We equip reconnaissance teams and keep their vehicles running in our own workshop. They now need a tracked unmanned ground vehicle that drives ahead of people by radio, carrying sensors and changing payloads.

1. Quantity: 12 a year. A middle-priced product. Wearing parts must be replaceable one by one with hand tools.
2. Transport: it fits a space 1,800 mm long, 1,200 mm wide and 800 mm high, whip antennas not counted. Empty mass is at most 250 kg.
3. Payload: 50 kg on top. Our payloads clamp with M8 slot nuts to two parallel 40 mm profiles (40 series, slot 8), 140 mm between centres and at least 800 mm long.
4. Sensors at the nose: our lidar (87 mm across, 85 mm high, four M3 threads on a 48 mm square), its axis leaning 13° forward as our mapping software expects, and our driving camera (64 x 64 x 72 mm).
5. Driving, fully laden: 9 km/h on the level, turning on the spot, and a 25° bank 50 m long. It must hold on that bank with the power off.
6. Ground: it climbs a 150 mm kerb at a crawl, keeps 120 mm free under the belly, and presses on soft ground with no more than 10 kPa on average.
7. Power: 48 V, to suit our chargers, with 3 kW of rated drive power in all. Two hours at 5 km/h, laden. Charging must not need the body opened.
8. Environment: rain, dust, mud and stones. IP65, and wading in 200 mm of still water.
9. Safety: a stop button on the vehicle, and a stop when the radio link is lost. No single fault in the stop circuit may keep the drives live.
10. Recovery: a dead vehicle can be towed from either end without opening it.

---

**What the bank and the turn ask for**

I size for the brief's limits: 250 kg empty plus 50 kg, so 2,940 N. On 25°, with a tenth of the load as rolling drag, the tracks must pull 2,940 x (0.423 + 0.091) = 1,510 N, or 755 N each. The belt's cords run at 108.5 mm radius on the sprocket, so each sprocket needs 82 N m. Turning on the spot is similar. With friction of 0.7 and 940 mm of ground contact, the resisting moment is about 0.7 x 2,940 x 0.94 / 4 = 484 N m. Over tracks 846 mm apart that is 572 N each, plus drag: about 78 N m.

Two 1.5 kW motors meet the 3 kW figure. At 3,000 rpm through 12:1 the sprocket turns at 250 rpm, which gives 2.84 m/s, or 10.2 km/h. Each motor's 4.8 N m becomes about 54 N m at the sprocket after losses, and its peak about 160 N m. The bank therefore lies above the continuous rating and well under the peak, which suits a climb of about a minute.

**Where the drives go**

Hub motors inside the tracks would free the hull. But gearbox, motor, brake and encoder together are 282 mm long and the belt is 180 mm wide, so they would stick out into the stones. I put them across the tail inside the hull, end to end. Each reaches 300 mm inward from its side of a 620 mm hull, which leaves 20 mm between the two encoders.

The sprocket's middle stands 113 mm outside the hull. At peak torque the two belt runs pull on it with about 1,475 + 2 x 520 = 2.5 kN. That load must not reach the gearbox, so a C45 shaft runs in two 6207 bearings in its own aluminium housing. The outer bearing takes 2.5 x 117.5 / 44 = 6.7 kN. Where the shaft steps down to 30 mm, the lever is 45 mm and bending is 43 MPa and torsion 30 MPa. With a notch factor of 2.5 for the sharp step that makes √(108² + 3 x 75²) = 169 MPa, under C45's fatigue strength of about 250 MPa. Two lip seals and a flange O-ring keep water out.

The sprocket has an HDPE core with twelve pockets between two aluminium discs that carry the belt. Mud would pack the pockets, so each has a gullet below the lug. The teeth are 36 mm wide between discs 60 mm apart, and the inner disc has six windows.

**A hull that wades**

A bolted box would put gasketed seams under the water line. I weld a tub instead: one folded 4 mm floor from nose to tail between 6 mm sides, all 5052, which folds and welds well. The main lid joint then lies at 448 mm, far above 200 mm of water. Screws whose holes lead outside have O-rings under their heads; those of the drives' flanges lie inside the flange O-ring.

Welding pulls the sides out of true. The seats of drives and track frames are therefore milled 1 mm deep afterwards, with the drive's hole and the dowel holes, in one set-up. Dowels then set each frame in line with its sprocket.

Twelve vehicles a year suit laser cutting, folding, welding, turning and milling. Only the wheel tyres get moulds, because they repeat: 20 road wheel tyres and 8 roller tyres per vehicle.

**Keeping five wheels and a belt in touch with the ground**

Rigid wheels would pass every stone to the lidar. Five sprung arms a side would need ten struts in all. I pair the outer wheels on rocking bogies and give the middle wheel its own arm, which takes six. The springs are 36 N/mm at the bogies and 16 N/mm in the middle. Referred to the wheels, a side has about 100 N/mm, so 100 kg above the 200 kg design mass settles it by about 5 mm. Arms are pairs of 6 mm 7075 plates on 16 mm pins in greased bronze bushes.

Each road wheel is two discs 66 mm apart. The belt's 52 mm lugs run between them with 7 mm a side.

A plain tension screw would be simpler, but the belt goes slack when the suspension moves. A spring inside the idler's carrier, 900 N as fitted, takes up 52 mm of belt over 30 mm of travel. With the sprocket at the rear, forward pull stays in the lower run, away from the idler. Reversing pull and blows do reach it, and go into a 600 N/mm polyurethane buffer with 15 mm of travel. That buffer stores ½ x 600 x 15² = 67 J, which a laden vehicle carries at 0.67 m/s. A faster blow on one idler goes hard onto the stop bolt. That stays open: the M10 bolt and its slot must be sized for it before release.

**Payload, sensors and wiring**

Two 892 mm slotted rails stand 140 mm apart on a low housing, which also shelters the radios. The sensor head is nylon printed from powder: its 13° wedge, screw posts and camera seat would take many set-ups to mill.

The 48 V, 60 Ah pack weighs 30 kg and sits low in the middle bay. The rear bulkhead is closed except for its cable ways, floor notches and a 10 mm gap under the deck, to keep most of the drives' warm air off the pack. Isolator, buttons and charge socket stand on the hull's rim and look through the deck, so no 48 V lead hangs on a lid. Only the radios' four leads join deck and hull, and they have loops and plugs.

The stop button's two channels go to a safety relay with two outputs. Each output feeds one of two contactors in series, and the brakes need both. The control board opens the contactors when the link is lost. Alone, that stop would hang on one microcontroller, so a link monitor on the Ethernet switch listens to the driver's console too, without control board or computer. When the console's numbered signal stops, it cuts one relay output on its way to the board, which opens the second contactor and closes the brakes.

The precharge resistor bridges that second contactor. It has a relay of its own, fed by the same output. Without it, a first contactor welded shut would leave the drives' rail with up to 48 V / 47 ohm = 1 A.

**Assembly and service**

The hull is welded, machined, leak-tested and painted. The drives are built on the bench and pushed in from outside. The track frames go on complete with arms and inner wheel discs. The belt then slides on from the side, and the outer discs close over it. Electrics go in from above, then deck and nose panel. A belt change needs only hand tools, but seven outer discs a side come off. Reaching the battery means undoing 20 deck screws. I accept both for the sake of closed wheels and a dry hull.

**Check against the brief**

- Quantity: no piece needs more than simple moulds. Met. Price: not costed.
- Repair: belts, sprocket cores and wheel discs with their tyres come off with hand tools. Bushes, bearings and seals are pressed in and would need a press, so a set of screw-driven pullers and sleeves must come with the vehicles; it isn't drawn yet. The tightest seat is a 6207 bearing on its m6 shaft: at worst 0.037 mm of grip gives about 50 N/mm², and 50 x 1,870 mm² x 0.15 = 14 kN. An M12 screw pulls that with 0.2 x 14 x 12 = 34 N m on the spanner, and twice as much for a rusted seat is still a hand's work. Met only once the set is drawn and tried on each kind of seat.
- Size: 1,622 mm with the idlers fully out, 1,080 mm over the guards, just under 690 mm at the lidar, for 1,800 x 1,200 x 800 mm. Met.
- Mass: 200 kg by estimate. A sum by groups comes to 228 kg, less than a tenth under the 250, so this isn't shown: every piece, screw and cable must be summed, then the vehicle weighed.
- Payload interface and sensors: slot 8 rails as above, 892 mm for 800; lidar on a 48 mm square, leaning 13° forward; a seat for the 64 x 64 x 72 mm camera. Met. The 50 kg load is to be tested.
- Speed: 10.2 km/h by gearing, for 9. Laden drag asks 2,940 x 0.1 / 2 x 0.1085 = 16 of the rated 54 N m. Met.
- Bank and turning: torque suffices. Motor heat is to be tested, since the closed hull allows full rated power for minutes, not hours. The rear struts' remaining travel on the bank must be worked out, with the weight's shift and the belt's pull on the rear wheels, and then tested.
- Holding: the brakes give 10 x 12 = 120 N m at each sprocket against 2,940 x 0.42 / 2 x 0.1085 = 67 N m. Met.
- Kerb: the idler's axis is at 302 mm, so the belt's ramp meets a 150 mm edge. To be tested.
- Clearance: 159 mm under the drain boss. With the rear arms at their buffers and the front ones hanging, each front bogie reaches its stop and stands on its rear wheel. That leaves about 127 mm, and about 122 mm once those buffers are squeezed by 5 mm. For this the drain boss stands only 5 mm out of the floor; at 10 mm it would leave 117 mm. The rest of its thread stands up inside the hull, slotted down to the floor so that the bilge still drains. Standing laden it keeps 154 mm: met. With the rear arms at their squeezed buffers it isn't shown: the give of tyres and belt must be worked out and, beyond the 2 mm to spare, made up by longer travel spacers in the rear struts, then measured laden.
- Ground pressure: 2,940 N / (2 x 0.18 x 0.94 m²) = 8.7 kPa, for 10. Met.
- Supply: 48 V and 3 kW, charged through the deck. Met.
- Endurance: with 15 % drag, to allow for soft ground and turns, the belts take 2,940 x 0.15 x 1.39 = 613 W. With losses and electrics I estimate 980 W, and 2,880 Wh then last 2.9 hours. To be tested.
- IP65, wading, mud and stones: to be tested.
- Stop circuit: the button acts through two channels and two contactors in series, a lost link through control board and link monitor. If the first contactor sticks, the second and the precharge relay open; if one of those sticks, the first opens. If the control board sticks, the link monitor cuts the second contactor's supply; if the monitor sticks, the board opens both contactors. Met by the circuit; to be tested with single faults set in.
- Towing: two eyes at each end, and a handle on the tail that releases both brakes by cable and keeps the drives dead. Even dragged with blocked tracks by one tail eye, the weaker kind, it sees 0.7 x 2,940 / (2 x 17 x 6) = 10 MPa. Met.

One more weak spot: in hard reverse, from about twice the rated pull, I expect a few millimetres of slack belt. Backing up the bank takes only 82 / 54 = 1.5 times the rated pull, so the trial must be harder: laden, on ground that grips well, reversing against a rope from the nose's eyes to a post. If a lug jumps its pocket there, the recoil buffer must be stiffer.

design.py (build123d, millimetres) builds the pieces and their assembly, and ends with product, the parts list, where each made piece names the folder of its shop programs. Its other words: bodies: what moves as one, the first standing still; joins: how the copies of a body hold; joints: a tree, each at 0 in the pose drawn; stops: copies that meet at the end of a range; loops: pins that close a linkage; couples: gears, screws, belts and cables; rolls: how it runs on the floor; springs: their two ends; cables: drawn only; order: each copy with the way it comes from, and how far; show: about six seconds of the product at work; along: threaded on before the wire is fixed; bends: pressed aside as the other moves; carries: the load of its use; yearly: how many are made in a year; spec: the ratings, loads, sizes and flows of such a product; drives: what moves each axis; tools: tool points with their payload. Part 1 of 4:

FILE: design.py
"""Tracked reconnaissance vehicle. x runs across it, the nose points to -y, and the origin lies under the middle road wheels."""

import math
from contextlib import contextmanager

from build123d import *


SIDES = {"right": -1, "left": 1}
PITCH = {3: 0.5, 4: 0.7, 5: 0.8, 6: 1, 8: 1.25, 10: 1.5, 12: 1.75, 16: 2}
CLEAR = {3: 3.4, 4: 4.5, 5: 5.5, 6: 6.6, 8: 9, 10: 11, 12: 13.5, 16: 16.5}
LEAD_IN = 0.5
EDGE_BREAK = 0.3  # taken off the cut edges of the outer sheets, where a hand meets them
SLIP = 0.02  # off a shaft that slides into a reamed or bored hole
SEAT_GRIP = 0.02  # interference of a pressed bearing ring (N7 bore, m6 shaft) or key (P9)

# Hull
HULL_HALF, BELLY_Z, DECK_Z = 310, 164, 455
NOSE_Y, LEDGE_Z, KNEE_Z, CHIN_Y, TAIL_Y = -754, 367, 333, -576, 750
BROW_Y, BROW_LEAN, SEAM = -742, 5, 2
SKIN_T, SKIN_R, SIDE_T, TAIL_CUT, LEDGE_W = 4, 6, 6, 80, 36
THIN_T, THIN_R, PLATE_T = 3, 4, 5
GASKET_T, GASKET_SEATED, GASKET_SPACER_D, RIM_T, RIM_W = 4, 2.5, 14, 8, 25  # closed-cell foam
INNER_HALF, FLOOR_Z = HULL_HALF - SIDE_T, BELLY_Z + SKIN_T
UNDER_DECK_Z = DECK_Z - SKIN_T
RIM_Z = UNDER_DECK_Z - GASKET_SEATED
RIM_FRONT_Y, RIM_REAR_Y = -734, TAIL_Y - SKIN_T
BULKHEAD_Y, BULKHEAD_WINDOW, BULKHEAD_WINDOW_Z = (-300, 160), (400, 130), 250
LID_JOINT_Y, LID_GAP = BULKHEAD_Y[0], 1
LID_SCREW_X, LID_SCREW_INSET, LID_MID_X = 294, 12, 120
NOSE_BOLTS = [(-207, -655), (207, -655)]
LANE_X, LANE_Z, LANE_HOLE = 228, 370, 60  # cable ways in the bulkheads
POLE_X, POLE_Z, POLE_HOLE = 120, 410, 30  # battery leads
FLOOR_RAIL_X, FLOOR_RAIL_W, FLOOR_RAIL_H, FLOOR_RAIL_Y = 215, 20, 12, (-565, 550)
SHELF_Z = FLOOR_Z + FLOOR_RAIL_H
TOW_X, TOW_T, TOW_AT, TOW_R, TOW_HOLE = 280, 8, (-718, 273), 26, 24
TOW_DOUBLER = (60, 140)  # inside the nose plate
TAIL_EYE_AT, TAIL_EYE_R, TAIL_EYE_ROOT, TAIL_EYE_HOLE = (772, 320), 28, 96, 22
DRAIN_Y, DRAIN_BOSS, DRAIN_BOSS_H, DRAIN_SPIGOT_D = 580, (50, 38), 5, 30
DRAIN_RISE, DRAIN_SLOT_W = 5, 6  # its thread stands up inside the hull, and the slot lets the last water out
DRAIN_THREAD, DRAIN_PLUG_L, DRAIN_HEAD, DRAIN_WELL = 16, 12, (21, 3), (24, 4.5)  # DIN 908 M16 x 1.5, sunk in its boss
SKIM, SKIM_MARGIN = 1, 1  # the seats of drives and outriggers are faced so deep after welding
SEAT_X = HULL_HALF - SKIM

# Fenders
FENDER_LINE = [(-661, 452), (-397, 452), (687, 418), (711, 399)]
FENDER_OUT, FENDER_FLANGE_H, FENDER_FLANGE_INSET = 513, 34, 12
NUT_PLATE, NUT_PLATE_Y, NUT_PLATE_DROP, NUT_PLATE_PITCH = (80, 18, 8), (-560, -329, -134, 160, 520), 22, 32

# Tracks and wheels; widths are measured from the track's middle plane
TRACK_X, TRACK_W, BAND_T, TREAD_H = 423, 180, 11, 14
TREADS, TREAD_GAP, TREAD_STEP, TREAD_MIDDLE, TREAD_RAMP = 90, 10, 4, 50, 14
LUGS, LUG_W, LUG_H, LUG_ROOT, LUG_TIP, CORD_DEPTH = 59, 52, 20, 28, 12, 6.5
BAND_GROOVE_X, BAND_GROOVE, EDGE_NICK = (70, 81), (2.5, 1), (5, 1)  # width and depth
WHEEL_R, TYRE_T, WHEEL_FACES = 80, 5, (33, 65)
WHEEL_Z = BAND_T + TREAD_H + WHEEL_R
BOGIE_Y, BOGIE_HALF = 366, 104
BOGIE_PIN_Y = 400  # nearer the end wheel, which also holds the track's ramp down
IDLER_Y, IDLER_Z, IDLER_R, IDLER_FACES = -670, 302, 97, (33, 68)
SPROCKET_Y, SPROCKET_Z, SPROCKET_R, SPROCKET_FACES = 615, 264, 102, (30, 46)
ROLLER_Y, ROLLER_R, ROLLER_TYRE_T, ROLLER_FACES = (-178, 257), 41, 4, (30, 60)
TYRE_GROOVE_W, TYRE_GROOVE_DEPTH, TYRE_RIBS, DISH_R = 2.5, 1, 3, 5
# Bearings: bore, outside, width, outside of the inner ring
BEARINGS = {"6001": (12, 28, 8, 17.1), "6004": (20, 42, 12, 27), "6205": (25, 52, 15, 33.6), "6207": (35, 72, 17, 47)}
BOGIE_W, CARRIER_W, ROLLER_BLOCK_W = 36, 41.2, 30
# Each kind of wheel: bearing, width over its bearings, bore and width of its two lip seals, thread, half length of the axle, rim radius, rim wall, faces, web, hub diameter
WHEELS = {
    "Road wheel": dict(bearing="6004", span=BOGIE_W, seal=(26, 7), thread=12, half=87, rim=WHEEL_R - TYRE_T, wall=4, faces=WHEEL_FACES, web=(50, 55), hub=26),
    "Idler": dict(bearing="6205", span=CARRIER_W, seal=(32, 7), thread=16, half=97, rim=IDLER_R, wall=5, faces=IDLER_FACES, web=(48, 53), hub=42),
    "Roller": dict(bearing="6001", span=20, seal=(17, 5), thread=10, half=76, rim=ROLLER_R - ROLLER_TYRE_T, wall=3, faces=ROLLER_FACES, web=(46, 54), hub=22),
}

# Washers under the axle nuts, by thread: bore, outside, thickness; the two thick ones span their discs' bores
WASHERS = {10: (10.5, 20, 2), 12: (13, 26, 5), 16: (17, 36, 6)}

# Track frame
FRAME_W, FRAME_H, FRAME_WALL, FRAME_R, FRAME_Z, FRAME_Y = 50, 90, 4, 6, 278, (-590, 490)
FRAME_TOP, FRAME_BOTTOM = FRAME_Z + FRAME_H / 2, FRAME_Z - FRAME_H / 2
STRUT_SLOT, ROLLER_WINDOW, WINDOW_R = (38, 56), (32, 40), 6
OUTRIGGER_Y, OUTRIGGER_W, OUTRIGGER_WALL = (-455, -70, 350), 60, 4
FLANGE_W, FLANGE_T, FLANGE_R, FLANGE_PITCH = 100, 12 - SKIM, 10, 78
DOWEL_D, DOWEL_L, DOWEL_PLAY, DOWEL_Y = 10, 16, 0.2, OUTRIGGER_Y[::2]  # they set the frame in line with the drive, and carry it while it is screwed on
OUTRIGGER_L = TRACK_X - FRAME_W / 2 - SEAT_X - FLANGE_T
CHEEK_T, CHEEK_GAP, CHEEK_BASE, CHEEK_R, BOSS_D = 6, 22, 120, 22, 30
ROLLER_BOSS_R, ROLLER_FOOT_L, ROLLER_FOOT_T, ROLLER_SCREW_PITCH, ROLLER_PAD_L = 18, 84, 8, 66, 18

# Side guards
GUARD_X, GUARD_Y, GUARD_FLAT, GUARD_ANGLE, GUARD_LIP, GUARD_END = 117, (-492, 403), 42, 45, 16, 36
GUARD_TABS, GUARD_TAB_W = {1: (-328, 400), -1: (-335, 105)}, {1: 75, -1: 50}  # above and below
GUARD_TAB_PAST, GUARD_SCREW_PITCH, PAD_W, PAD_L, PAD_T = 14, 30, 28, 50, 10
# The rear upper tab ends beside the path of the track's lugs, on a bracket at the frame's side: place of its screws, their pitch, its length and foot
GUARD_BRACKET_AT, GUARD_BRACKET_PITCH, GUARD_BRACKET_L, GUARD_BRACKET_W, GUARD_BRACKET_FOOT = (50, 386), 24, 44, 20, 18

# Suspension: y of each arm's pivot, strut and axle or bogie pin
ARMS = {"Front": (-527, -395, -BOGIE_PIN_Y), "Middle": (-165, 0, 0), "Rear": (205, 424, BOGIE_PIN_Y)}
PIVOT_Z, STRUT_LOW_Z, STRUT_TOP_Z = 187, 156, 307
ARM_T, ARM_GAP, ARM_R = 6, 40, 16
PIN_D, PIN_PLAY, SPIGOT_D, SPIGOT_L, PIN_TAP_DEPTH = 16, 0.08, 12, 5.5, 14
BUSH_D, BUSH_GRIP, BUSH_L, BUSH_FLANGE_D, BUSH_FLANGE_T, DUST_CORD = 20, 0.05, 16, 24, 1.8, 2.5  # packed with grease, behind an O-ring round each flange
BOGIE_H, BOGIE_END_R, BOGIE_CLEAR, STOP_ARM, STOP_HOLE, BOGIE_HOLE_AT = 40, 27, 4, 46, 25.5, 88
BOGIE_LEAN = {"Front": -4, "Rear": -4}  # middle of each bogie's rocking; it keeps the second wheel off the guard and the last off the sprocket
HUB_D, HUB_SPIGOT_D, HUB_SPIGOT_L, HUB_PCD, HUB_SCREWS, HUB_TAP_DEPTH = 74, 48, 5, 64, 3, 12
SPRING_D, SPRING_Z = 35, (201, 293)
# Coil springs: outside, wire, active coils, free and fitted length. They hold the empty vehicle level with 520 N in each track.
COILS = {
    "Spring": (SPRING_D, 4.5, 9, 110, SPRING_Z[1] - SPRING_Z[0]),  # 16 N/mm, 295 N as fitted
    "Bogie spring": (SPRING_D + 1, 5.5, 9, 110, SPRING_Z[1] - SPRING_Z[0]),  # 36 N/mm, 655 N as fitted
    "Take-up spring": (35, 5, 12, 149, 103),  # 20 N/mm, 900 N as fitted
}
SPRING_WIRE = "oil-tempered chrome-silicon wire EN 10270-2 TDSiCr, 1810 MPa"
BUMP, DROOP, ROD_D, DAMPER_D = 30, 15, 8, 20
OVERTRAVEL = 5  # stroke that the damper has left for its buffer's squeeze
EYE_D, EYE_SEAT_T, EYE_BOTTOM_Z, EYE_TOP_Z, EYE_HOLE, EYE_TAP_DEPTH = 24, 4, 280, 317.5, 14, 11
EYE_MOUTH_D, EYE_MOUTH_X, EYE_LEAD_IN = 17, 7, 0.3
# Spherical plain bearing ISO 12240-1 GE 8 in each strut's eye, so that an arm which gives sideways doesn't bend the damper's rod
BALL_BORE, BALL_D, BALL_W, RACE_D, RACE_W, BALL_PLAY = 8, 13, 8, 16, 5, 0.04
BUFFER_D, BUFFER_T, TRAVEL_SPACER_L = 22, 6, 9
COLLET_D, COLLET_NOSE_D, COLLET_FLANGE_D, COLLET_FLANGE_T, COLLET_BORE, COLLET_EDGE = 14, 12, 20, 2, 8.2, 0.3

# Tensioner. A spring inside the carrier pushes the idler out, and takes up the track that the suspension frees: 52 mm over TENSION_OUT.
# Reversing pull, packed mud and blows drive it back on a stiff buffer. The tension nut is run up to that buffer with the empty vehicle
# on level ground, and locked by its jam nut; the locknut behind the lug ends the travel, and draws the idler in to change the track.
TENSION_OUT, TENSION_IN, JACK_Z, JACK_LUG_Y, JACK_LUG_W, JACK_LUG_L, JACK_HOLE = 30, 15, 344, -460, 35, 30, 13.5
JACK_L, JACK_END_Y, NUT_H, THIN_NUT_H, RECOIL_BUFFER, BUFFER_WASHER = 260, -396, 10.8, 6, (13.5, 32, 63), (13, 37, 3)  # bore, outside, length
CARRIER_H, CARRIER_TAIL_Y, CARRIER_HEAD_R, CARRIER_BOSS_R, CARRIER_EDGE = 81.2, -440, 35, 30, 2
HORN_Y, HORN_TOP_Z, STOP_BOLT_Y, STOP_SLOT_W = (-656, -632), 358, -510, 10.5
TAKE_UP_BORE, PLUNGER_T, PLUNGER_SPIGOT, CARRIER_DRILLING = 36, 12, (24, 10), (16, 150, 29.5)  # the drillings' diameter, depth and offset
PLUNGER_Y = STOP_BOLT_Y - 5
TAKE_UP_Y = (PLUNGER_Y - PLUNGER_T - COILS["Take-up spring"][4], PLUNGER_Y - PLUNGER_T)

# Track drive, measured outward from the hull's side
RATIO = 12
DRIVE_HOLE, DRIVE_PCD, DRIVE_SCREWS, DRIVE_TAP_DEPTH = 147, 166, 6, 13
HOUSING_D, HOUSING_T, HOUSING_NOSE_D, HOUSING_ENDS = 194, 19, 84, (-18, 66)
HOUSING_PLAY, HOUSING_TIP_D, HOUSING_RECESS, HOUSING_RECESS_DEPTH = 0.1, 66, (59, 75), 12
ORING_BORE, ORING_CORD, ORING_GROOVE_W, ORING_GROOVE_DEPTH = 180, 2.5, 3.4, 1.9
DRIVE_BEARING_AT, END_FLOAT, SEAL_D, SEAL_W = (-13, 31), 0.2, 50, 7
STUB_D, STUB_END, SHAFT_COLLAR_D, SEAT_D, SEAT_ENDS, SHAFT_TAP_DEPTH = 25, -60, 44, 30, (68, 155), 24
KEYS = {"Gearbox key": (8, 7, 36, 4, -38, STUB_D), "Sprocket key": (8, 7, 63, 4, 111, SEAT_D)}  # DIN 6885: width, height, length, depth, middle, shaft
GEARBOX_D, GEARBOX_PCD, MOTOR_SQUARE, MOTOR_CORNER_D, MOTOR_PCD = 115, 100, 110, 144, 130
GEARBOX_L, MOTOR_L, MOTOR_FLANGE_T, BRAKE_L, ENCODER_L, BRAKE_PCD, ENCODER_PCD = 108, 120, 12, 34, 20, 86, 46
POCKETS, POCKET_THROAT_R, POCKET_THROAT_W, POCKET_MOUTH_W, POCKET_R = 12, 80, 18, 38, 6.5
# Mud leaves a pocket by its gullet, the open channel on each side of the teeth, and the inner disc's windows
GULLET_R, GULLET_W, MUD_WINDOW, MUD_WINDOW_PCD, MUD_RECESS, MUD_RECESS_DEPTH = 68, 15, 44, 136, (46, 72), 7
SPROCKET_BOLTS, BOLT_PCD, RIM_PCD, SPROCKET_RECESS, SPROCKET_RIM, RIM_SCREW_SINK = 6, 68, 160, 3, 6, 5
BARREL_D, BARREL_PLAY, CORE_BORE, BARREL_FLANGE_D, BARREL_FLANGE_T, END_WASHER_D, END_WASHER_T = 50, 0.1, 50.2, 86, 12, 44, 8
HUB_SLEEVE_D, RIM_SLEEVE_D, SLEEVE_WALL, SLEEVE_PLAY = 12, 10, 1.5, 0.2  # tubes that keep the bolts' clamp off the plastic core

# Payload housing and rails
BOX_HALF, BOX_Y, BOX_H, BOX_SIDE_W, BOX_END_W = 165, (-180, 436), 40, 28, 12
NOTCH_Y, NOTCH_L, NOTCH_DEPTH, NOTCH_R = (-159, -15, 331, 407), 40, 18, 5
BOX_SIDE_SCREW_Y, BOX_END_SCREW_X = (-100, 60, 280, 369), 115
BOX_RELIEFS = ((170, 196), (30, 38), (-65, 48))  # middle and length, inside the housing's sides
RAIL_X, RAIL_W, RAIL_Y, RAIL_SCREW_Y = 70, 40, (-289, 603), (-130, 130, 390)
SLOT_W, SLOT_LIP, SLOT_INSIDE, SLOT_DEPTH, RAIL_BORE, RAIL_CELL, RAIL_CELL_AT, RAIL_R = 8.2, 4.3, 20, 12.2, 6.8, 6.5, 15, 2  # 40 series, slot 8
SLOT_LIP_R = 0.5

# Sensor head
HEAD_Y, HEAD_W, HEAD_L, HEAD_WALL, HEAD_TIERS = -632, 110, 122, 8, (49, 52)
HEAD_POSTS, POST_D = [(x, y) for x in (-47, 47) for y in (-22, 28)], 13
PLINTH_H, PLINTH_SETBACK, PLINTH_SLOT_X, PLINTH_SLOT, HEAD_SHELF_T = 25, 13, (0, 30), (20, 5), 3
CAMERA_W, CAMERA_L, CAMERA_SCREWS, HEAD_CABLE_Y, HEAD_CABLE_HOLE = 64, 72, [(-18, -25), (18, -25)], 40, 22
BRACKET_Y, BRACKET_W, BRACKET_H, BRACKET_FOOT, BRACKET_T, BRACKET_SCREW_Z, BRACKET_SCREW_X = (-28, 35), 20, 30, 18, 4, 20, 12
WEDGE_MID_H, LIDAR_TILT, WEDGE_FLOOR = 25, 13, 6
LIDAR_PLATE_W, LIDAR_PLATE_T, LIDAR_PLATE_EDGE, SCALLOP_R, SCALLOP_FLOOR, LIDAR_PLATE_PITCH = 110, 14, 3, 19, 6, 94
LIDAR_D, LIDAR_WINDOW_D, LIDAR_TIERS, LIDAR_FINS, LIDAR_PITCH = 87, 78, (30, 28, 27), 30, 48
INSERT_D, INSERT_L = 5, 8
CLINCH, CLINCH_SHANK, CLINCH_H, CLINCH_THREAD = {4: (5.4, 7.9), 5: (6.4, 8.7)}, 0.9, 11, 7.5  # closed-end clinch nuts: hole and body by thread

# Fittings: places, and the thread of the neck that goes through
FITTINGS = {
    "Stub antenna": ([(-105, 628), (105, 628)], 16), "Short whip": ([(-260, 582)], 16), "Long whip": ([(260, 582)], 16),
    "Stop button": ([(-260, -243)], 22), "Isolator": ([(-250, 304)], 40), "Satellite antenna": ([(150, -605)], 16),
    "Charge socket": ([(-40, 683)], 22), "Breather": ([(40, 683)], 16), "Reset button": ([(260, 304)], 22),
    "Brake release": ([(0, 365)], 22),  # x and z on the tail plate
}
ON_DECK = ("Breather", "Stub antenna", "Short whip", "Long whip")
# These stand on ears of the hull's rim and look through holes of this size in the deck, which lifts off over them
ON_RIM, RIM_EAR_LAND = {"Stop button": 36, "Isolator": 56, "Reset button": 36, "Charge socket": 36}, 12
RIM_DROP = DECK_Z - RIM_Z
NECK_PLAY, NECK_L, GUARD_CLEAR = 0.3, 18, 14
NECK_GASKETS, NECK_GASKET_T, NECK_GASKET_SEATED = {16: 22, 22: 29, 40: 50}, 2, 1.5  # outside, by neck
LIDAR_GROMMET, LIDAR_GROMMET_HOLE, LIDAR_CABLE_D = (-20, -455), 20, 7.5
CAMERA_GROMMET, CAMERA_GROMMET_HOLE, CAMERA_CABLE_D = (0, HEAD_Y + HEAD_CABLE_Y), 12, 5
SOCKET_GUARD_HALF, SOCKET_GUARD_Y, SOCKET_GUARD_H, SOCKET_GUARD_TIP_Y, SOCKET_GUARD_SCREW_X = 108, (660, 706), 54, 756, 80

# Electrics
BATTERY, BATTERY_Y, STRAP_Y, STRAP_W, TRAY_HALF, TRAY_LIP = (380, 400, 200), -60, (-160, 40), 40, 227, 30
HANDLE_Y, HANDLE_GAP, HANDLE_D, BATTERY_PORT_Y, POLE_Y = 160, (116, 45), 12, -40, 30  # on the pack's top, from its middle
POLE_D, POLE_H, POLE_BARB, POLE_PLUG_H, POLE_PLUG_REACH = 18, 16, 0.4, 34, 45
TRAY_WINDOW, BATTERY_PAD_W, BATTERY_PAD_SEATED = (330, 145), 25, 3
BATTERY_Z = SHELF_Z + THIN_T + BATTERY_PAD_SEATED
POWER_PLATE_Y, TRAY_Y, PLATE_HALF, PLATE_SCREW_INSET, MOUNT_H = (184, 520), (-565, -335), 235, 20, 15
CONTROLLER, CONTROLLER_Y, CONTROLLER_Z, CONTROLLER_PITCH, THERMAL_PAD_T = (120, 180, 44), 460, 290, (100, 164), 1
BUSBAR, BUSBAR_AT, BUSBAR_FEET, BUSBAR_TERMINALS, INSULATOR_H = (164, 20, 6), [(78, 340), (78, 260)], (-70, 70), (-42, -14, 14, 42), 25
BOARD, BOARD_AT, BOARD_PITCH, STANDOFF_H = (120, 90, 1.6), (135, -420), (110, 80), 8
BOARD_PLUGS = {"supply": (-38, 36), "stop A": (-12, 36), "contactors": (14, 36), "stop B": (38, 36), "rear water": (52, 22), "front water": (52, -20),
               "right brake": (-36, -36), "left brake": (-14, -36), "CAN": (10, -36), "computer": (36, -36)}
RADIO_GROMMETS, RADIO_GROMMET_HOLE, RADIO_CABLE_D = [(-68, 300), (68, 300)], 50, 4
# Male-female posts: thread, diameter, height, stud, depth of the female thread
POSTS = {"Rubber mount": (6, 20, MOUNT_H, 10, 7), "Insulator": (6, 20, INSULATOR_H, 6, 8), "Standoff": (3, 5.5, STANDOFF_H, 6, 6)}
BUSBAR_WINDOW, COMPUTER_WINDOW, BOARD_WINDOW = (110, 130), (120, 130), (90, 60)
PLATE_WAIST, PLATE_WAIST_L = 205, 130  # the power plate passes the rim's ears
FAN_X, FAN_W, FAN_T, FAN_BORE, FAN_HUB, FAN_PITCH, FAN_BLADES = 120, 120, 25, 116, 44, 105, 7
FAN_BRACKET_Y, FAN_BRACKET_T, FAN_BRACKET_TOP, FAN_FOOT_Y, FAN_BRACKET_WINDOW = (522, 551), 2, 328, 532, (96, 110)
WATER_SENSOR, WATER_SENSOR_AT = (24, 26, 14), [(0, 635), (260, -550)]  # on the floor at each end of the bilge
EAR_L, EAR_T, PORT_H = 14, 3, 8
# Bought units with two screw ears along y: size, places, and plugs on top
UNITS = {
    "Fuse holder": ((40, 96, 34), [(-120, 260)], [(0, -35), (0, 35)]),
    "Auxiliary fuse": ((36, 50, 30), [(-195, 440)], [(0, -14), (0, 14)]),
    "Contactor": ((60, 60, 62), [(-140, 420), (-40, 420)], [(-14, 0), (14, 0), (0, -19), (0, 19)]),
    "Precharge resistor": ((28, 40, 16), [(-185, 340)], [(0, -10), (0, 10)]),
    "Precharge relay": ((28, 40, 30), [(-90, 356)], [(0, -13), (0, 0), (0, 13)]),
    "Safety relay": ((45, 90, 70), [(-55, 255)], [(x, y) for x in (-11, 11) for y in (-32, -10, 12, 34)]),
    "Converter 24 V": ((70, 100, 35), [(60, 445)], [(-18, -36), (0, -36), (18, -36), (-26, 36), (-13, 36), (0, 36), (13, 36), (26, 36)]),
    "Converter 12 V": ((70, 100, 35), [(150, 445)], [(0, -36), (-20, 36), (0, 36), (20, 36)]),
    "Deck socket": ((34, 84, 24), [(184, 290)], [(8, -30), (8, -10), (8, 10), (8, 30), (-8, -30), (-8, -10), (-8, 30)]),
    "Computer": ((150, 160, 55), [(-120, -450)], [(-40, 60), (50, -45), (50, 0), (50, 45)]),
    "Network switch": ((56, 90, 28), [(20, -495)], [(0, -35), (0, -21), (0, -7), (0, 7), (0, 21), (0, 35), (18, 0)]),
    "Navigation unit": ((44, 44, 18), [(20, -385)], [(-10, 0), (10, 0)]),
    "Lidar interface": ((75, 50, 25), [(125, -520)], [(-24, 0), (0, 0), (24, 0)]),
    "Link monitor": ((36, 50, 30), [(186, -512)], [(-8, 14), (8, -14), (8, 14)]),
    "Radio": ((110, 160, 28), [(-68, 130), (68, 130)], []),
}
RADIO_PLUG_X = (-14, -5, 5, 14)
ON_POWER_PLATE = ("Fuse holder", "Auxiliary fuse", "Contactor", "Precharge resistor", "Precharge relay", "Safety relay", "Converter 24 V", "Converter 12 V", "Deck socket")
ON_TRAY = ("Computer", "Network switch", "Navigation unit", "Lidar interface", "Link monitor")


# Patterns that two pieces share

def evenly(first, last, count):
    return [first + (last - first) * k / (count - 1) for k in range(count)]


def circle(diameter, count, start=0):
    turns = [math.radians(start + 360 * k / count) for k in range(count)]
    return [(diameter / 2 * math.cos(a), diameter / 2 * math.sin(a)) for a in turns]


def corners(width, height, x=0, y=0):
    return [(x + i * width / 2, y + j * height / 2) for i in (-1, 1) for j in (-1, 1)]


def lid_screws(front, rear, count):
    rows = (front + LID_SCREW_INSET, rear - LID_SCREW_INSET)
    return [(s * LID_SCREW_X, y) for s in (-1, 1) for y in evenly(*rows, count)] + [(s * LID_MID_X, y) for s in (-1, 1) for y in rows]


def ear_screws(*units):
    return [(x, y + s * (UNITS[u][0][1] + EAR_L) / 2) for u in units for x, y in UNITS[u][1] for s in (-1, 1)]


def plate_screws(ends):
    return [(s * FLOOR_RAIL_X, y) for s in (-1, 1) for y in (ends[0] + PLATE_SCREW_INSET, ends[1] - PLATE_SCREW_INSET)]


def fender_at(y):
    """Height and slope of the fender's top."""
    (y0, z0), (y1, z1) = next((a, b) for a, b in zip(FENDER_LINE, FENDER_LINE[1:]) if a[0] <= y <= b[0])
    return z0 + (z1 - z0) * (y - y0) / (y1 - y0), math.atan2(z1 - z0, y1 - y0)


def under_fender(y, along=0):
    """(y, z) on the line of the fender's screws."""
    z, slope = fender_at(y)
    return y + NUT_PLATE_DROP * math.sin(slope) + along * math.cos(slope), z - NUT_PLATE_DROP * math.cos(slope) + along * math.sin(slope)


def guard_screws(side, y):
    """(x, y) of a tab's two screws, from the frame's middle plane; side is 1 above and -1 below."""
    (x, y), pitch = (GUARD_BRACKET_AT, GUARD_BRACKET_PITCH) if (side, y) == (1, GUARD_TABS[1][1]) else ((0, y), GUARD_SCREW_PITCH)
    return [(x, y + s * pitch / 2) for s in (-1, 1)]


def tangent(a, b):
    """Direction of the outward normal of the track's straight run from wheel a to wheel b, each (y, z, radius)."""
    dy, dz = b[0] - a[0], b[1] - a[1]
    return math.atan2(dz, dy) - math.acos((a[2] - b[2]) / math.hypot(dy, dz))


TRACK_WHEELS = [(SPROCKET_Y, SPROCKET_Z, SPROCKET_R), (IDLER_Y, IDLER_Z, IDLER_R), (-BOGIE_Y - BOGIE_HALF, WHEEL_Z, WHEEL_R), (BOGIE_Y + BOGIE_HALF, WHEEL_Z, WHEEL_R)]
RUNS = [tangent(a, b) % math.tau for a, b in zip(TRACK_WHEELS, TRACK_WHEELS[1:] + TRACK_WHEELS[:1])]
ROLLER_Z = [round(SPROCKET_Z + (SPROCKET_R - ROLLER_R - (y - SPROCKET_Y) * math.cos(RUNS[0])) / math.sin(RUNS[0]), 2) for y in ROLLER_Y]
NOSE_SCREWS, DECK_SCREWS = lid_screws(RIM_FRONT_Y, LID_JOINT_Y, 4), lid_screws(LID_JOINT_Y, RIM_REAR_Y, 8)
FENDER_SCREWS = [under_fender(y, s * NUT_PLATE_PITCH / 2) for y in NUT_PLATE_Y for s in (-1, 1)]
OUTRIGGER_SCREWS = [p for y in OUTRIGGER_Y for p in corners(FLANGE_PITCH, FLANGE_PITCH, y, FRAME_Z)]
CONTROLLER_SCREWS = corners(*CONTROLLER_PITCH, CONTROLLER_Y, CONTROLLER_Z)
STRAP_SCREWS = [(s * FLOOR_RAIL_X, y) for s in (-1, 1) for y in STRAP_Y]
FAN_FOOT_SCREWS = [(s * FLOOR_RAIL_X, FAN_FOOT_Y) for s in (-1, 1)]
FAN_SCREWS = [p for s in (-1, 1) for p in corners(FAN_PITCH, FAN_PITCH, s * FAN_X, SPROCKET_Z)]
FLOOR_RAIL_TAPS = sorted({y for _, y in STRAP_SCREWS + FAN_FOOT_SCREWS + plate_screws(POWER_PLATE_Y) + plate_screws(TRAY_Y)})
ROLLER_SCREW_Y = [y + s * ROLLER_SCREW_PITCH / 2 for y in ROLLER_Y for s in (-1, 1)]
BOX_SIDE_X, BOX_END_Y = BOX_HALF - BOX_SIDE_W / 2, (BOX_Y[0] + BOX_END_W / 2, BOX_Y[1] - BOX_END_W / 2)
BOX_SCREWS = [(s * BOX_SIDE_X, y) for s in (-1, 1) for y in BOX_SIDE_SCREW_Y] + [(s * BOX_END_SCREW_X, y) for s in (-1, 1) for y in BOX_END_Y]
RAIL_SCREWS = [(s * RAIL_X, y) for s in (-1, 1) for y in RAIL_SCREW_Y]
BRACKET_SCREWS = [(s * (HEAD_W / 2 + BRACKET_SCREW_X), HEAD_Y + y) for s in (-1, 1) for y in BRACKET_Y]
SOCKET_GUARD_SCREWS = [(s * SOCKET_GUARD_SCREW_X, sum(SOCKET_GUARD_Y) / 2) for s in (-1, 1)]
INSULATORS = [(x + dx, y) for x, y in BUSBAR_AT for dx in BUSBAR_FEET]
BOARD_SCREWS = corners(*BOARD_PITCH, *BOARD_AT)
WEDGE_TOP = Plane((0, 0, WEDGE_MID_H)).rotated((LIDAR_TILT, 0, 0))
NOSE_SLOPE = (KNEE_Z - BELLY_Z) / (CHIN_Y - NOSE_Y)
TOW_CORNER = (TOW_AT[0] - TOW_R, TOW_AT[1] - TOW_R)
TOW_ROOT = [(TOW_CORNER[0], KNEE_Z - (TOW_CORNER[0] - NOSE_Y) * NOSE_SLOPE), (NOSE_Y + (KNEE_Z - TOW_CORNER[1]) / NOSE_SLOPE, TOW_CORNER[1])]


# Sketches and features that many pieces use

def outline(points, plane=Plane.XY, edge=0.0):
    """A closed sketch through (u, v) or (u, v, corner radius). Square outside corners off the axis are broken by edge."""
    spots = [Vector(p[0], p[1]) for p in points]
    sense = sum(a.cross(b).Z for a, b in zip(spots, spots[1:] + spots[:1]))
    path = []
    for k, here in enumerate(spots):
        before, after = (here - spots[k - 1]).normalized(), (spots[(k + 1) % len(spots)] - here).normalized()
        square = abs(before.dot(after)) < 1e-6 and before.cross(after).Z * sense > 0
        path += [here - before * edge, here + after * edge] if edge and square and here.X > 0 and len(points[k]) == 2 else [here]
    with BuildSketch(plane) as sketch:
        Polygon(*path, align=None)
        for point, spot in zip(points, spots):
            if len(point) > 2 and point[2]:
                fillet(sketch.vertices().sort_by_distance(spot)[0], point[2])
    return sketch.sketch


def half_section(points, edge=LEAD_IN):
    """The sketch of a turned piece through (radius, z), with its lead-ins."""
    return outline(points, Plane.XZ, edge)


def stepped(steps, start, bore=0.0):
    """Half section of a shaft or sleeve from (diameter, z of its end)."""
    points, z = [(bore / 2, start)], start
    for diameter, end in steps:
        points, z = points + [(diameter / 2, z), (diameter / 2, end)], end
    return points + [(bore / 2, z)]


def bent_strip(line, thickness, radius, plane):
    """Section of a bent sheet; the metal lies to the left of the line."""
    spots = [Vector(*p) for p in line]
    ways = [(b - a).normalized() for a, b in zip(spots, spots[1:])]
    near, far = [], []
    for spot, before, after in zip(spots, ways[:1] + ways, ways + ways[-1:]):
        inside = spot + Vector(-before.Y - after.Y, before.X + after.X) * (thickness / (1 + before.dot(after)))
        turn = before.cross(after).Z
        radii = (0, 0) if abs(turn) < 1e-9 else (radius + thickness, radius) if turn > 0 else (radius, radius + thickness)
        near.append((spot.X, spot.Y, radii[0]))
        far.append((inside.X, inside.Y, radii[1]))
    return outline(near + far[::-1], plane)


def fold(edge, width, angle, points):
    """Bends a flap of thin sheet up from an edge (origin on its underside, x along it, y outward) and returns the flap's plane."""
    hinge = Axis(edge.origin + edge.z_dir * (THIN_T + THIN_R), edge.x_dir)
    section = outline([(-width / 2, 0), (width / 2, 0), (width / 2, THIN_T), (-width / 2, THIN_T)], Plane(edge.origin, edge.x_dir, -edge.y_dir))
    revolve(section, hinge, angle)
    flap = Plane(hinge.position + (edge.origin - hinge.position).rotate(Axis((0, 0, 0), edge.x_dir), angle), edge.x_dir, edge.z_dir.rotate(Axis((0, 0, 0), edge.x_dir), angle))
    extrude(outline(points, flap), THIN_T, dir=flap.z_dir)
    return flap


def oblong(width, length, radius=0):
    return [(-width / 2, 0), (width / 2, 0), (width / 2, length, radius), (-width / 2, length, radius)]


def panel(half, front, rear, radius):
    return [(-half, front, radius), (half, front, radius), (half, rear, radius), (-half, rear, radius)]


def holes(points, diameter, plane=Plane.XY, depth=None):
    with Locations(*[plane.location * Pos(*p) for p in points]):
        Hole(diameter / 2, depth)


def window(at, size, radius, thickness):
    with BuildSketch() as sketch:
        with Locations(at):
            RectangleRounded(*size, radius)
    extrude(sketch.sketch, thickness, mode=Mode.SUBTRACT)


def ring_recess(radii, start, end):
    revolve(half_section(stepped([(2 * radii[1], end)], start, 2 * radii[0]), 0), Axis.Z, mode=Mode.SUBTRACT)


def blind_threads(points, size, depth, plane):
    """Tapped holes, drilled three pitches deeper than the thread."""
    holes(points, size, plane, depth)
    holes(points, size - PITCH[size], plane, depth + 3 * PITCH[size])


def level(z, way=1):
    return Plane((0, 0, z), (1, 0, 0), (0, 0, way))


STANDING = (Align.CENTER, Align.CENTER, Align.MIN)
HANGING = (Align.CENTER, Align.CENTER, Align.MAX)


# Hull

HULL_LINE = [(NOSE_Y, LEDGE_Z), (NOSE_Y, KNEE_Z), (CHIN_Y, BELLY_Z), (TAIL_Y - TAIL_CUT, BELLY_Z), (TAIL_Y, BELLY_Z + TAIL_CUT)]


def make_hull_floor():
    with BuildPart() as floor:
        extrude(bent_strip([(NOSE_Y + LEDGE_W, LEDGE_Z), *HULL_LINE, (TAIL_Y, RIM_Z)], SKIN_T, SKIN_R, Plane.YZ), INNER_HALF, both=True)
        holes([(0, DRAIN_Y)], DRAIN_SPIGOT_D + 0.3)
        holes(FITTINGS["Brake release"][0], FITTINGS["Brake release"][1] + NECK_PLAY, Plane.XZ.offset(-RIM_REAR_Y), SKIN_T)
    return floor.part


def hull_side_blank(pilot):
    brow, (eye_y, eye_z) = RIM_FRONT_Y - 2, TAIL_EYE_AT
    chin = brow - (RIM_Z - LEDGE_Z) * math.tan(math.radians(BROW_LEAN))
    half_eye = [(TAIL_Y, TAIL_EYE_ROOT / 2, 8), (eye_y + TAIL_EYE_R, TAIL_EYE_R - 6, TAIL_EYE_R)]
    eye = [(y, eye_z - z, r) for y, z, r in half_eye] + [(y, eye_z + z, r) for y, z, r in half_eye[::-1]]
    with BuildPart(mode=Mode.PRIVATE) as side:
        extrude(outline([(brow, RIM_Z), (chin, LEDGE_Z), *[(y, z, SKIN_R + SKIN_T) for y, z in HULL_LINE], *eye, (TAIL_Y, RIM_Z)]), SIDE_T)
        holes([(SPROCKET_Y, SPROCKET_Z)], pilot)
        holes([(SPROCKET_Y + y, SPROCKET_Z + z) for y, z in circle(DRIVE_PCD, DRIVE_SCREWS)], CLEAR[8])
        holes(OUTRIGGER_SCREWS, CLEAR[8])
        holes(FENDER_SCREWS, CLEAR[6])
        holes([TAIL_EYE_AT], TAIL_EYE_HOLE)
    return side.part


def hull_side(face):
    """A side plate with the seats that are machined in its outer face, which lies at z = face."""
    with BuildPart() as side:
        add(hull_side_blank(DRIVE_HOLE))
        with BuildSketch(level(face)):
            with Locations((SPROCKET_Y, SPROCKET_Z)):
                Circle(HOUSING_D / 2 + SKIM_MARGIN)
            with Locations(*[(y, FRAME_Z) for y in OUTRIGGER_Y]):
                RectangleRounded(FLANGE_W + 2 * SKIM_MARGIN, FLANGE_W + 2 * SKIM_MARGIN, FLANGE_R + SKIM_MARGIN)
        extrude(amount=SKIM, both=True, mode=Mode.SUBTRACT)
        holes([(y, FRAME_Z) for y in DOWEL_Y], DOWEL_D - SEAT_GRIP)
        holes(CONTROLLER_SCREWS, 4)
    return side.part


def make_hull_side():
    return hull_side(SIDE_T)


def make_right_hull_side():
    return hull_side(0)


def make_towing_eye():
    with BuildPart() as eye:
        extrude(outline([TOW_ROOT[0], (*TOW_CORNER, TOW_R), TOW_ROOT[1]]), TOW_T / 2, both=True)
        holes([TOW_AT], TOW_HOLE)
    return eye.part


def make_eye_doubler():
    with BuildPart() as plate:
        Box(*TOW_DOUBLER, SIDE_T, align=STANDING)
    return plate.part


def make_drain_boss():
    well, seat, top = DRAIN_WELL[0] / 2, DRAIN_WELL[1] - DRAIN_BOSS_H, SKIN_T + DRAIN_RISE
    with BuildPart() as boss:
        revolve(half_section([(DRAIN_THREAD / 2, seat, 0), (well, seat), (well, -DRAIN_BOSS_H), (DRAIN_BOSS[1] / 2, -DRAIN_BOSS_H), (DRAIN_BOSS[0] / 2, -SKIN_T),
                              (DRAIN_BOSS[0] / 2, 0, 0), (DRAIN_SPIGOT_D / 2, 0), (DRAIN_SPIGOT_D / 2, top), (DRAIN_THREAD / 2, top, 0)]), Axis.Z)
        with Locations((0, 0, SKIN_T)):
            Box(DRAIN_BOSS[0], DRAIN_SLOT_W, 2 * DRAIN_RISE, align=STANDING, mode=Mode.SUBTRACT)
    return boss.part


def bulkhead(rear):
    """The notches at the floor rails let bilge water through. The rear one is shut, and keeps the drives' warm air off the battery."""
    height, notch = RIM_Z - RIM_T - FLOOR_Z, (FLOOR_RAIL_W + 16, 2 * (FLOOR_RAIL_H + 5))
    with BuildPart() as wall:
        with BuildSketch():
            with Locations((0, FLOOR_Z + height / 2)):
                Rectangle(2 * INNER_HALF, height)
            with Locations((-FLOOR_RAIL_X, FLOOR_Z), (FLOOR_RAIL_X, FLOOR_Z)):
                RectangleRounded(*notch, 4, mode=Mode.SUBTRACT)
        extrude(amount=SKIN_T)
        holes([(-LANE_X, LANE_Z), (LANE_X, LANE_Z)], LANE_HOLE)
        if rear:
            holes([(-POLE_X, POLE_Z), (POLE_X, POLE_Z)], POLE_HOLE)
        else:
            window((0, BULKHEAD_WINDOW_Z), BULKHEAD_WINDOW, 45, SKIN_T)
    return wall.part


def make_bulkhead():
    return bulkhead(False)


def make_rear_bulkhead():
    return bulkhead(True)


def make_front_wall():
    with BuildPart() as wall:
        extrude(outline(panel(INNER_HALF, LEDGE_Z, RIM_Z - RIM_T, 0)), SKIN_T)
    return wall.part


def rim_frame(half, rear, thickness, screw, bolt):
    """The frame round the two hatches, as the rim and its gasket have it."""
    inside, ear_x, ear_y = INNER_HALF - RIM_W, NOSE_BOLTS[1][0] - RIM_W, NOSE_BOLTS[1][1] + 15
    nose = [(ear_x, RIM_FRONT_Y + RIM_W), (ear_x, ear_y), (inside, ear_y), (inside, LID_JOINT_Y - RIM_W)]
    extrude(outline(panel(half, RIM_FRONT_Y, rear, 0)), thickness)
    extrude(outline([(x, y, 5) for x, y in nose + [(-x, y) for x, y in nose[::-1]]]), thickness, mode=Mode.SUBTRACT)
    with BuildSketch() as hatch:
        add(outline(panel(inside, LID_JOINT_Y + RIM_W, RIM_REAR_Y - RIM_W, 5)))
        for name, hole in ON_RIM.items():
            (x, y), reach = FITTINGS[name][0][0], hole / 2 + RIM_EAR_LAND
            dx, dy = (0, RIM_W) if name == "Charge socket" else (math.copysign(RIM_W, x), -RIM_W * (name == "Stop button"))
            with Locations((x + dx, y + dy)):
                RectangleRounded(2 * (reach + abs(dx)), 2 * (reach + abs(dy)), reach - 5, mode=Mode.SUBTRACT)
    extrude(hatch.sketch, thickness, mode=Mode.SUBTRACT)
    holes(NOSE_SCREWS + DECK_SCREWS, screw)
    holes(NOSE_BOLTS, bolt)


def make_rim():
    with BuildPart() as rim:
        rim_frame(INNER_HALF, RIM_REAR_Y, RIM_T, 6, 8)
        fitting_holes(*ON_RIM)
    return rim.part


def make_deck_gasket():
    with BuildPart() as gasket:
        rim_frame(HULL_HALF, TAIL_Y, GASKET_T, GASKET_SPACER_D, GASKET_SPACER_D)
        passing_holes()
    return gasket.part


def make_gasket_spacer():
    return washer(CLEAR[8], GASKET_SPACER_D, GASKET_SEATED)


def make_floor_rail():
    with BuildPart() as rail:
        extrude(outline(panel(FLOOR_RAIL_W / 2, *FLOOR_RAIL_Y, 0)), FLOOR_RAIL_H)
        holes([(0, y) for y in FLOOR_RAIL_TAPS], 6)
    return rail.part


def fitting_holes(*names, play=NECK_PLAY):
    for name in names:
        holes(FITTINGS[name][0], FITTINGS[name][1] + play)


def passing_holes():
    for name, hole in ON_RIM.items():
        holes(FITTINGS[name][0], hole)


def make_nose_panel():
    hem = LEDGE_Z + SEAM
    line = [(LID_JOINT_Y - LID_GAP / 2, DECK_Z), (BROW_Y, DECK_Z), (BROW_Y - (DECK_Z - hem) * math.tan(math.radians(BROW_LEAN)), hem)]
    with BuildPart() as lid:
        extrude(bent_strip(line, SKIN_T, SKIN_R, Plane.YZ), HULL_HALF, both=True)
        holes(NOSE_SCREWS, CLEAR[6])
        holes(NOSE_BOLTS, CLEAR[8])
        holes(BRACKET_SCREWS, CLINCH[4][0])
        holes([CAMERA_GROMMET], CAMERA_GROMMET_HOLE)
        holes([LIDAR_GROMMET], LIDAR_GROMMET_HOLE)
        fitting_holes("Satellite antenna")
    return lid.part


def make_deck():
    with BuildPart() as deck:
        extrude(outline(panel(HULL_HALF, LID_JOINT_Y + LID_GAP / 2, TAIL_Y, 2)), SKIN_T)
        holes(DECK_SCREWS, CLEAR[6])
        holes(BOX_SCREWS + SOCKET_GUARD_SCREWS, CLINCH[5][0])
        holes(ear_screws("Radio"), CLINCH[4][0])
        holes(RADIO_GROMMETS, RADIO_GROMMET_HOLE)
        fitting_holes(*ON_DECK)
        passing_holes()
    return deck.part


def make_left_fender():
    root = HULL_HALF + THIN_T + THIN_R
    with BuildPart() as fender:
        extrude(bent_strip(FENDER_LINE[::-1], THIN_T, THIN_R, Plane.YZ.offset(root)), FENDER_OUT - root, dir=(1, 0, 0))
        for (front, _), (rear, _) in zip(FENDER_LINE[:2], FENDER_LINE[1:]):
            y, length = (front + rear) / 2, rear - front - 2 * FENDER_FLANGE_INSET
            z, slope = fender_at(y)
            edge = Plane((root, y, z), (0, -math.cos(slope), -math.sin(slope)), (0, math.sin(slope), -math.cos(slope)))
            fold(edge, length, 90, oblong(length, FENDER_FLANGE_H - THIN_T - THIN_R, 5))
        holes(FENDER_SCREWS, CLEAR[6], Plane.YZ.offset(HULL_HALF), THIN_T)
    return fender.part


def make_right_fender():
    with BuildPart() as fender:
        add(mirror(make_left_fender(), Plane.YZ, mode=Mode.PRIVATE))
    return fender.part


def make_nut_plate():
    with BuildPart() as plate:
        extrude(outline(panel(NUT_PLATE[0] / 2, -NUT_PLATE[1] / 2, NUT_PLATE[1] / 2, 3)), NUT_PLATE[2])
        holes([(s * NUT_PLATE_PITCH / 2, 0) for s in (-1, 1)], 6)
    return plate.part


def make_socket_guard():
    front, rear = SOCKET_GUARD_Y
    half, middle, rise = SOCKET_GUARD_HALF - THIN_T - THIN_R, (front + rear) / 2, SOCKET_GUARD_H - THIN_T - THIN_R
    with BuildPart() as guard:
        extrude(outline(panel(half, front, rear, 0)), THIN_T)
        for s in (-1, 1):
            cheek = [(front, 0, 0), (rear, 0, 0), (SOCKET_GUARD_TIP_Y, rise, 2), (front, rise, 5)]
            fold(Plane((s * half, middle, 0), (0, -s, 0), (0, 0, 1)), rear - front, 90, [(s * (middle - y), h, r) for y, h, r in cheek])
        holes(SOCKET_GUARD_SCREWS, CLEAR[5])
        fitting_holes("Charge socket", "Breather", play=GUARD_CLEAR)
    return guard.part


# Track frame

def box_section(width, height, wall, radius, plane):
    with BuildSketch(plane) as section:
        RectangleRounded(width, height, radius)
        RectangleRounded(width - 2 * wall, height - 2 * wall, radius - wall, mode=Mode.SUBTRACT)
    return section.sketch


def make_track_frame():
    with BuildPart() as frame:
        extrude(box_section(FRAME_W, FRAME_H, FRAME_WALL, FRAME_R, Plane((0, FRAME_Y[0], FRAME_Z), (1, 0, 0), (0, 1, 0))), FRAME_Y[1] - FRAME_Y[0])
        with BuildSketch(level(FRAME_BOTTOM)):
            with Locations(*[(0, strut) for _, strut, _ in ARMS.values()]):
                RectangleRounded(*STRUT_SLOT, WINDOW_R)
        extrude(amount=FRAME_R, mode=Mode.SUBTRACT)
        with BuildSketch(level(FRAME_TOP)):
            with Locations((0, ROLLER_Y[1])):
                RectangleRounded(*ROLLER_WINDOW, WINDOW_R / 2)
        extrude(amount=-FRAME_R, mode=Mode.SUBTRACT)
        holes([(0, y) for y in ROLLER_SCREW_Y], 6, level(FRAME_TOP), FRAME_R)
        holes([(strut, STRUT_TOP_Z) for _, strut, _ in ARMS.values()], COLLET_D, Plane.YZ)
        holes([(STOP_BOLT_Y, FRAME_Z)], STOP_SLOT_W, Plane.YZ)
    return frame.part


def make_outrigger():
    with BuildPart() as tube:
        extrude(box_section(OUTRIGGER_W, OUTRIGGER_W, OUTRIGGER_WALL, 2 * OUTRIGGER_WALL, Plane.XY), OUTRIGGER_L)
    return tube.part


def make_outrigger_flange():
    with BuildPart() as flange:
        extrude(outline(panel(FLANGE_W / 2, -FLANGE_W / 2, FLANGE_W / 2, FLANGE_R)), FLANGE_T)
        holes(corners(FLANGE_PITCH, FLANGE_PITCH), 8)
        holes([(0, 0)], DOWEL_D + DOWEL_PLAY)
    return flange.part

def make_pivot_cheek():
    rise = FRAME_BOTTOM - PIVOT_Z
    lean = math.atan2(rise, CHEEK_BASE / 2) - math.acos(CHEEK_R / math.hypot(rise, CHEEK_BASE / 2))
    with BuildPart() as cheek:
        extrude(outline([(-CHEEK_BASE / 2, rise), (0, CHEEK_R / math.sin(lean), CHEEK_R), (CHEEK_BASE / 2, rise)]), CHEEK_T / 2, both=True)
        holes([(0, 0)], BOSS_D + 0.3)
    return cheek.part


def make_pivot_boss():
    with BuildPart() as boss:
        revolve(half_section(stepped([(BOSS_D, BOGIE_W / 2)], -BOGIE_W / 2, BUSH_D)), Axis.Z)
    return boss.part


def make_guard_pad():
    with BuildPart() as pad:
        extrude(outline(panel(PAD_W / 2, -PAD_L / 2, PAD_L / 2, 4)), PAD_T)
        holes([(0, s * GUARD_SCREW_PITCH / 2) for s in (-1, 1)], 6)
    return pad.part


def make_guard_bracket():
    root, top, shoulder = FRAME_W / 2 - GUARD_BRACKET_AT[0], GUARD_BRACKET_W / 2, -PAD_T - FRAME_R
    foot = shoulder - GUARD_BRACKET_FOOT
    with BuildPart() as bracket:
        extrude(outline([(root, foot), (root + PAD_T, foot), (top, -PAD_T), (top, 0), (-top, 0), (root, shoulder)], Plane.XZ), GUARD_BRACKET_L / 2, both=True)
        blind_threads([(0, s * GUARD_BRACKET_PITCH / 2) for s in (-1, 1)], 6, PAD_T - 1, Plane.XY)
    return bracket.part


def make_roller_pad():
    with BuildPart() as pad:
        extrude(outline(panel(PAD_W / 2, -ROLLER_PAD_L / 2, ROLLER_PAD_L / 2, 4)), PAD_T)
        holes([(0, 0)], 6)
    return pad.part


def make_jack_lug():
    foot = FRAME_TOP - JACK_Z
    with BuildPart() as lug:
        extrude(outline(panel(JACK_LUG_W / 2, foot, foot + JACK_LUG_W, 0)), JACK_LUG_L)
        holes([(0, 0)], JACK_HOLE)
    return lug.part


def make_left_guard():
    angle = math.radians(GUARD_ANGLE)
    setback = (THIN_T + THIN_R) * math.tan(angle / 2)
    half, front, rear = GUARD_FLAT / 2 - setback, GUARD_Y[0] + setback, GUARD_Y[1] - setback
    rise = FRAME_H / 2 + PAD_T + THIN_T - GUARD_FLAT / 2
    slant, reach = rise / math.sin(angle) - 2 * setback, GUARD_X - rise / math.tan(angle) - setback
    middle, length, flare = (front + rear) / 2, rear - front - 2 * THIN_T, GUARD_LIP * math.sin(angle)
    with BuildPart() as guard:
        extrude(outline([(front, -half), (rear, -half), (rear, half), (front, half)], Plane.YZ.offset(GUARD_X)), THIN_T, dir=(-1, 0, 0))
        for s, tabs in GUARD_TABS.items():
            lip = [(-length / 2, 0), (length / 2, 0), (length / 2 + flare, GUARD_LIP), (-length / 2 - flare, GUARD_LIP)]
            bevel = fold(Plane((GUARD_X, middle, s * half), (0, -s, 0), (-1, 0, 0)), length, GUARD_ANGLE, lip)
            for y in tabs:
                u, screws = s * (middle - y), guard_screws(s, y)
                run = reach - screws[0][0]
                extrude(outline(oblong(GUARD_TAB_W[s], slant - GUARD_LIP), bevel.shift_origin(bevel.from_local_coords((u, GUARD_LIP)))), THIN_T, dir=bevel.z_dir)
                tab = fold(bevel.shift_origin(bevel.from_local_coords((u, slant))), GUARD_TAB_W[s], 90 - GUARD_ANGLE, oblong(GUARD_TAB_W[s], run + GUARD_TAB_PAST, 5))
                holes([(s * (y - at), run) for _, at in screws], CLEAR[6], tab, THIN_T)
        for s, y in ((-1, front), (1, rear)):
            root = half - THIN_T
            flap = [(-root, 0), (root, 0), (root + flare, GUARD_LIP), (half, GUARD_END, 3), (-half, GUARD_END, 3), (-root - flare, GUARD_LIP)]
            fold(Plane((GUARD_X, y, 0), (0, 0, s), (-1, 0, 0)), 2 * root, GUARD_ANGLE, flap)
    return guard.part


def make_right_guard():
    with BuildPart() as guard:
        add(mirror(make_left_guard(), Plane.YZ, mode=Mode.PRIVATE))
    return guard.part


# Suspension

BOGIE_AXLES = [(BOGIE_Y + s * BOGIE_HALF - BOGIE_PIN_Y, 0) for s in (-1, 1)]


def bogie_range(arm):
    rock = 2 * math.degrees(math.asin((STOP_HOLE - PIN_D + PIN_PLAY) / 4 / STOP_ARM))
    return [round(BOGIE_LEAN[arm] + s * rock, 2) for s in (-1, 1)]


def arm_pins(arm):
    """Pivot, strut pin and, on a bogie arm, bogie pin and stop pin, from the pivot."""
    pivot, strut, end = ARMS[arm]
    pins = [(0, 0), (strut - pivot, STRUT_LOW_Z - PIVOT_Z)]
    if arm == "Middle":
        return pins
    y, z, reach, lean = end - pivot, WHEEL_Z - PIVOT_Z, -math.copysign(STOP_ARM, end), math.radians(BOGIE_LEAN[arm])
    return pins + [(y, z), (y + reach * math.cos(lean), z + reach * math.sin(lean))]


def bogie_arm_plate(arm):
    """Its lower edge is hollowed where the bogie's front hub rises."""
    pivot, strut, bogie, stop = arm_pins(arm)
    hub = Vector(bogie) + Vector(min(x * math.copysign(1, ARMS[arm][2]) for x, _ in BOGIE_AXLES), 0).rotate(Axis.Z, bogie_range(arm)[0])
    with BuildPart() as plate:
        with BuildSketch():
            Polygon(pivot, *sorted([bogie, stop]), strut, align=None)
            offset(amount=ARM_R)
            with Locations(hub):
                Circle(BOGIE_END_R + BOGIE_CLEAR, mode=Mode.SUBTRACT)
        extrude(amount=ARM_T / 2, both=True)
        holes(arm_pins(arm), SPIGOT_D)
    return plate.part


def make_front_arm_plate():
    return bogie_arm_plate("Front")


def make_rear_arm_plate():
    return bogie_arm_plate("Rear")


MIDDLE_AXLE = (ARMS["Middle"][2] - ARMS["Middle"][0], WHEEL_Z - PIVOT_Z)
HUB_SCREW_AT = circle(HUB_PCD, HUB_SCREWS, 90)


def make_middle_arm_plate():
    with BuildPart() as plate:
        with BuildSketch():
            Polygon(MIDDLE_AXLE, *arm_pins("Middle")[::-1], align=None)
            offset(amount=ARM_R)
            with Locations(MIDDLE_AXLE):
                Circle(HUB_D / 2 + 4)
        extrude(amount=ARM_T / 2, both=True)
        holes(arm_pins("Middle"), SPIGOT_D)
        holes([MIDDLE_AXLE], HUB_SPIGOT_D + 0.3)
        holes([(MIDDLE_AXLE[0] + y, MIDDLE_AXLE[1] + z) for y, z in HUB_SCREW_AT], CLEAR[5])
    return plate.part


def make_arm_pin():
    half, end = ARM_GAP / 2, ARM_GAP / 2 + SPIGOT_L
    with BuildPart() as pin:
        revolve(half_section(stepped([(SPIGOT_D - 2 * SLIP, -half), (PIN_D - PIN_PLAY, half), (SPIGOT_D - 2 * SLIP, end)], -end)), Axis.Z)
        for s in (-1, 1):
            blind_threads([(0, 0)], 8, PIN_TAP_DEPTH, level(s * end, s))
    return pin.part


def make_bush():
    """Its bore closes to the pin's size as it is pressed in."""
    with BuildPart() as bush:
        revolve(half_section(stepped([(BUSH_D + BUSH_GRIP, 0), (BUSH_FLANGE_D, BUSH_FLANGE_T)], -BUSH_L, PIN_D + BUSH_GRIP)), Axis.Z)
    return bush.part


def hub_face(kind):
    return WHEELS[kind]["span"] / 2 + WHEELS[kind]["seal"][1]


def bearing_seats(points, kind):
    """A seat for bearing and seal from each face, and between them a shoulder that touches only the outer rings."""
    (_, outside, width, _), face = BEARINGS[WHEELS[kind]["bearing"]], hub_face(kind)
    seat, shoulder, floor = (outside - SEAT_GRIP) / 2, (outside - SEAT_GRIP) / 2 - 2, WHEELS[kind]["span"] / 2 - width
    side = [(shoulder, floor), (seat, floor), (seat, face - LEAD_IN), (seat + LEAD_IN, face), (0, face)]
    with BuildPart(mode=Mode.PRIVATE) as room:
        revolve(half_section([(r, -z) for r, z in side[::-1]] + side, 0), Axis.Z)
    with Locations(*points):
        add(room.part, mode=Mode.SUBTRACT)


def make_bogie():
    with BuildPart() as bogie:
        with BuildSketch() as beam:
            with Locations((BOGIE_Y - BOGIE_PIN_Y, 0)):
                Rectangle(2 * BOGIE_HALF, BOGIE_H)
            with Locations(*BOGIE_AXLES):
                Circle(BOGIE_END_R)
            fillet([v for v in beam.vertices() if BOGIE_AXLES[0][0] < v.X < BOGIE_AXLES[1][0]], 20)
        extrude(amount=BOGIE_W / 2, both=True)
        with Locations(*BOGIE_AXLES):
            Cylinder(BOGIE_END_R, 2 * hub_face("Road wheel"))
        holes([(0, 0)], BUSH_D)
        chamfer([e for e in bogie.edges().filter_by(GeomType.CIRCLE) if abs(e.radius - BUSH_D / 2) < 1e-6], LEAD_IN)
        holes([(-STOP_ARM, 0), (-BOGIE_HOLE_AT, 0)], STOP_HOLE)
        bearing_seats(BOGIE_AXLES, "Road wheel")
    return bogie.part


def make_wheel_hub():
    half, end = ARM_GAP / 2, ARM_GAP / 2 + HUB_SPIGOT_L
    with BuildPart() as hub:
        revolve(half_section(stepped([(HUB_SPIGOT_D, -half), (HUB_D, half), (HUB_SPIGOT_D, end)], -end)), Axis.Z)
        bearing_seats([(0, 0)], "Road wheel")
        for s in (-1, 1):
            blind_threads([(x, s * y) for x, y in HUB_SCREW_AT], 5, HUB_TAP_DEPTH, level(s * half, s))
    return hub.part


def coil(name):
    """The room that the coil takes."""
    outside, wire, _, _, fitted = COILS[name]
    with BuildPart() as spring:
        revolve(half_section(stepped([(outside, fitted)], 0, outside - 2 * wire), 0), Axis.Z)
    return spring.part


def make_spring():
    return coil("Spring")


def make_bogie_spring():
    return coil("Bogie spring")


def make_strut_eye():
    seat, bottom = SPRING_Z[1] - STRUT_TOP_Z, EYE_BOTTOM_Z - STRUT_TOP_Z
    with BuildPart() as eye:
        revolve(half_section(stepped([(EYE_D, seat), (SPRING_D, seat + EYE_SEAT_T), (EYE_D, EYE_TOP_Z - STRUT_TOP_Z)], bottom)), Axis.Z)
        blind_threads([(0, 0)], ROD_D, EYE_TAP_DEPTH, level(bottom, -1))
        holes([(0, 0)], EYE_HOLE, Plane.YZ)
        race = (RACE_D - SEAT_GRIP) / 2
        bore = [(-RACE_W / 2, 0), (-RACE_W / 2, race), (EYE_MOUTH_X - EYE_LEAD_IN, race), (EYE_MOUTH_X, race + EYE_LEAD_IN)]
        mouth = [(EYE_MOUTH_X, EYE_MOUTH_D / 2), (EYE_D / 2, EYE_MOUTH_D / 2), (EYE_D / 2, 0)]
        revolve(outline(bore + mouth), Axis.X, mode=Mode.SUBTRACT)
    return eye.part
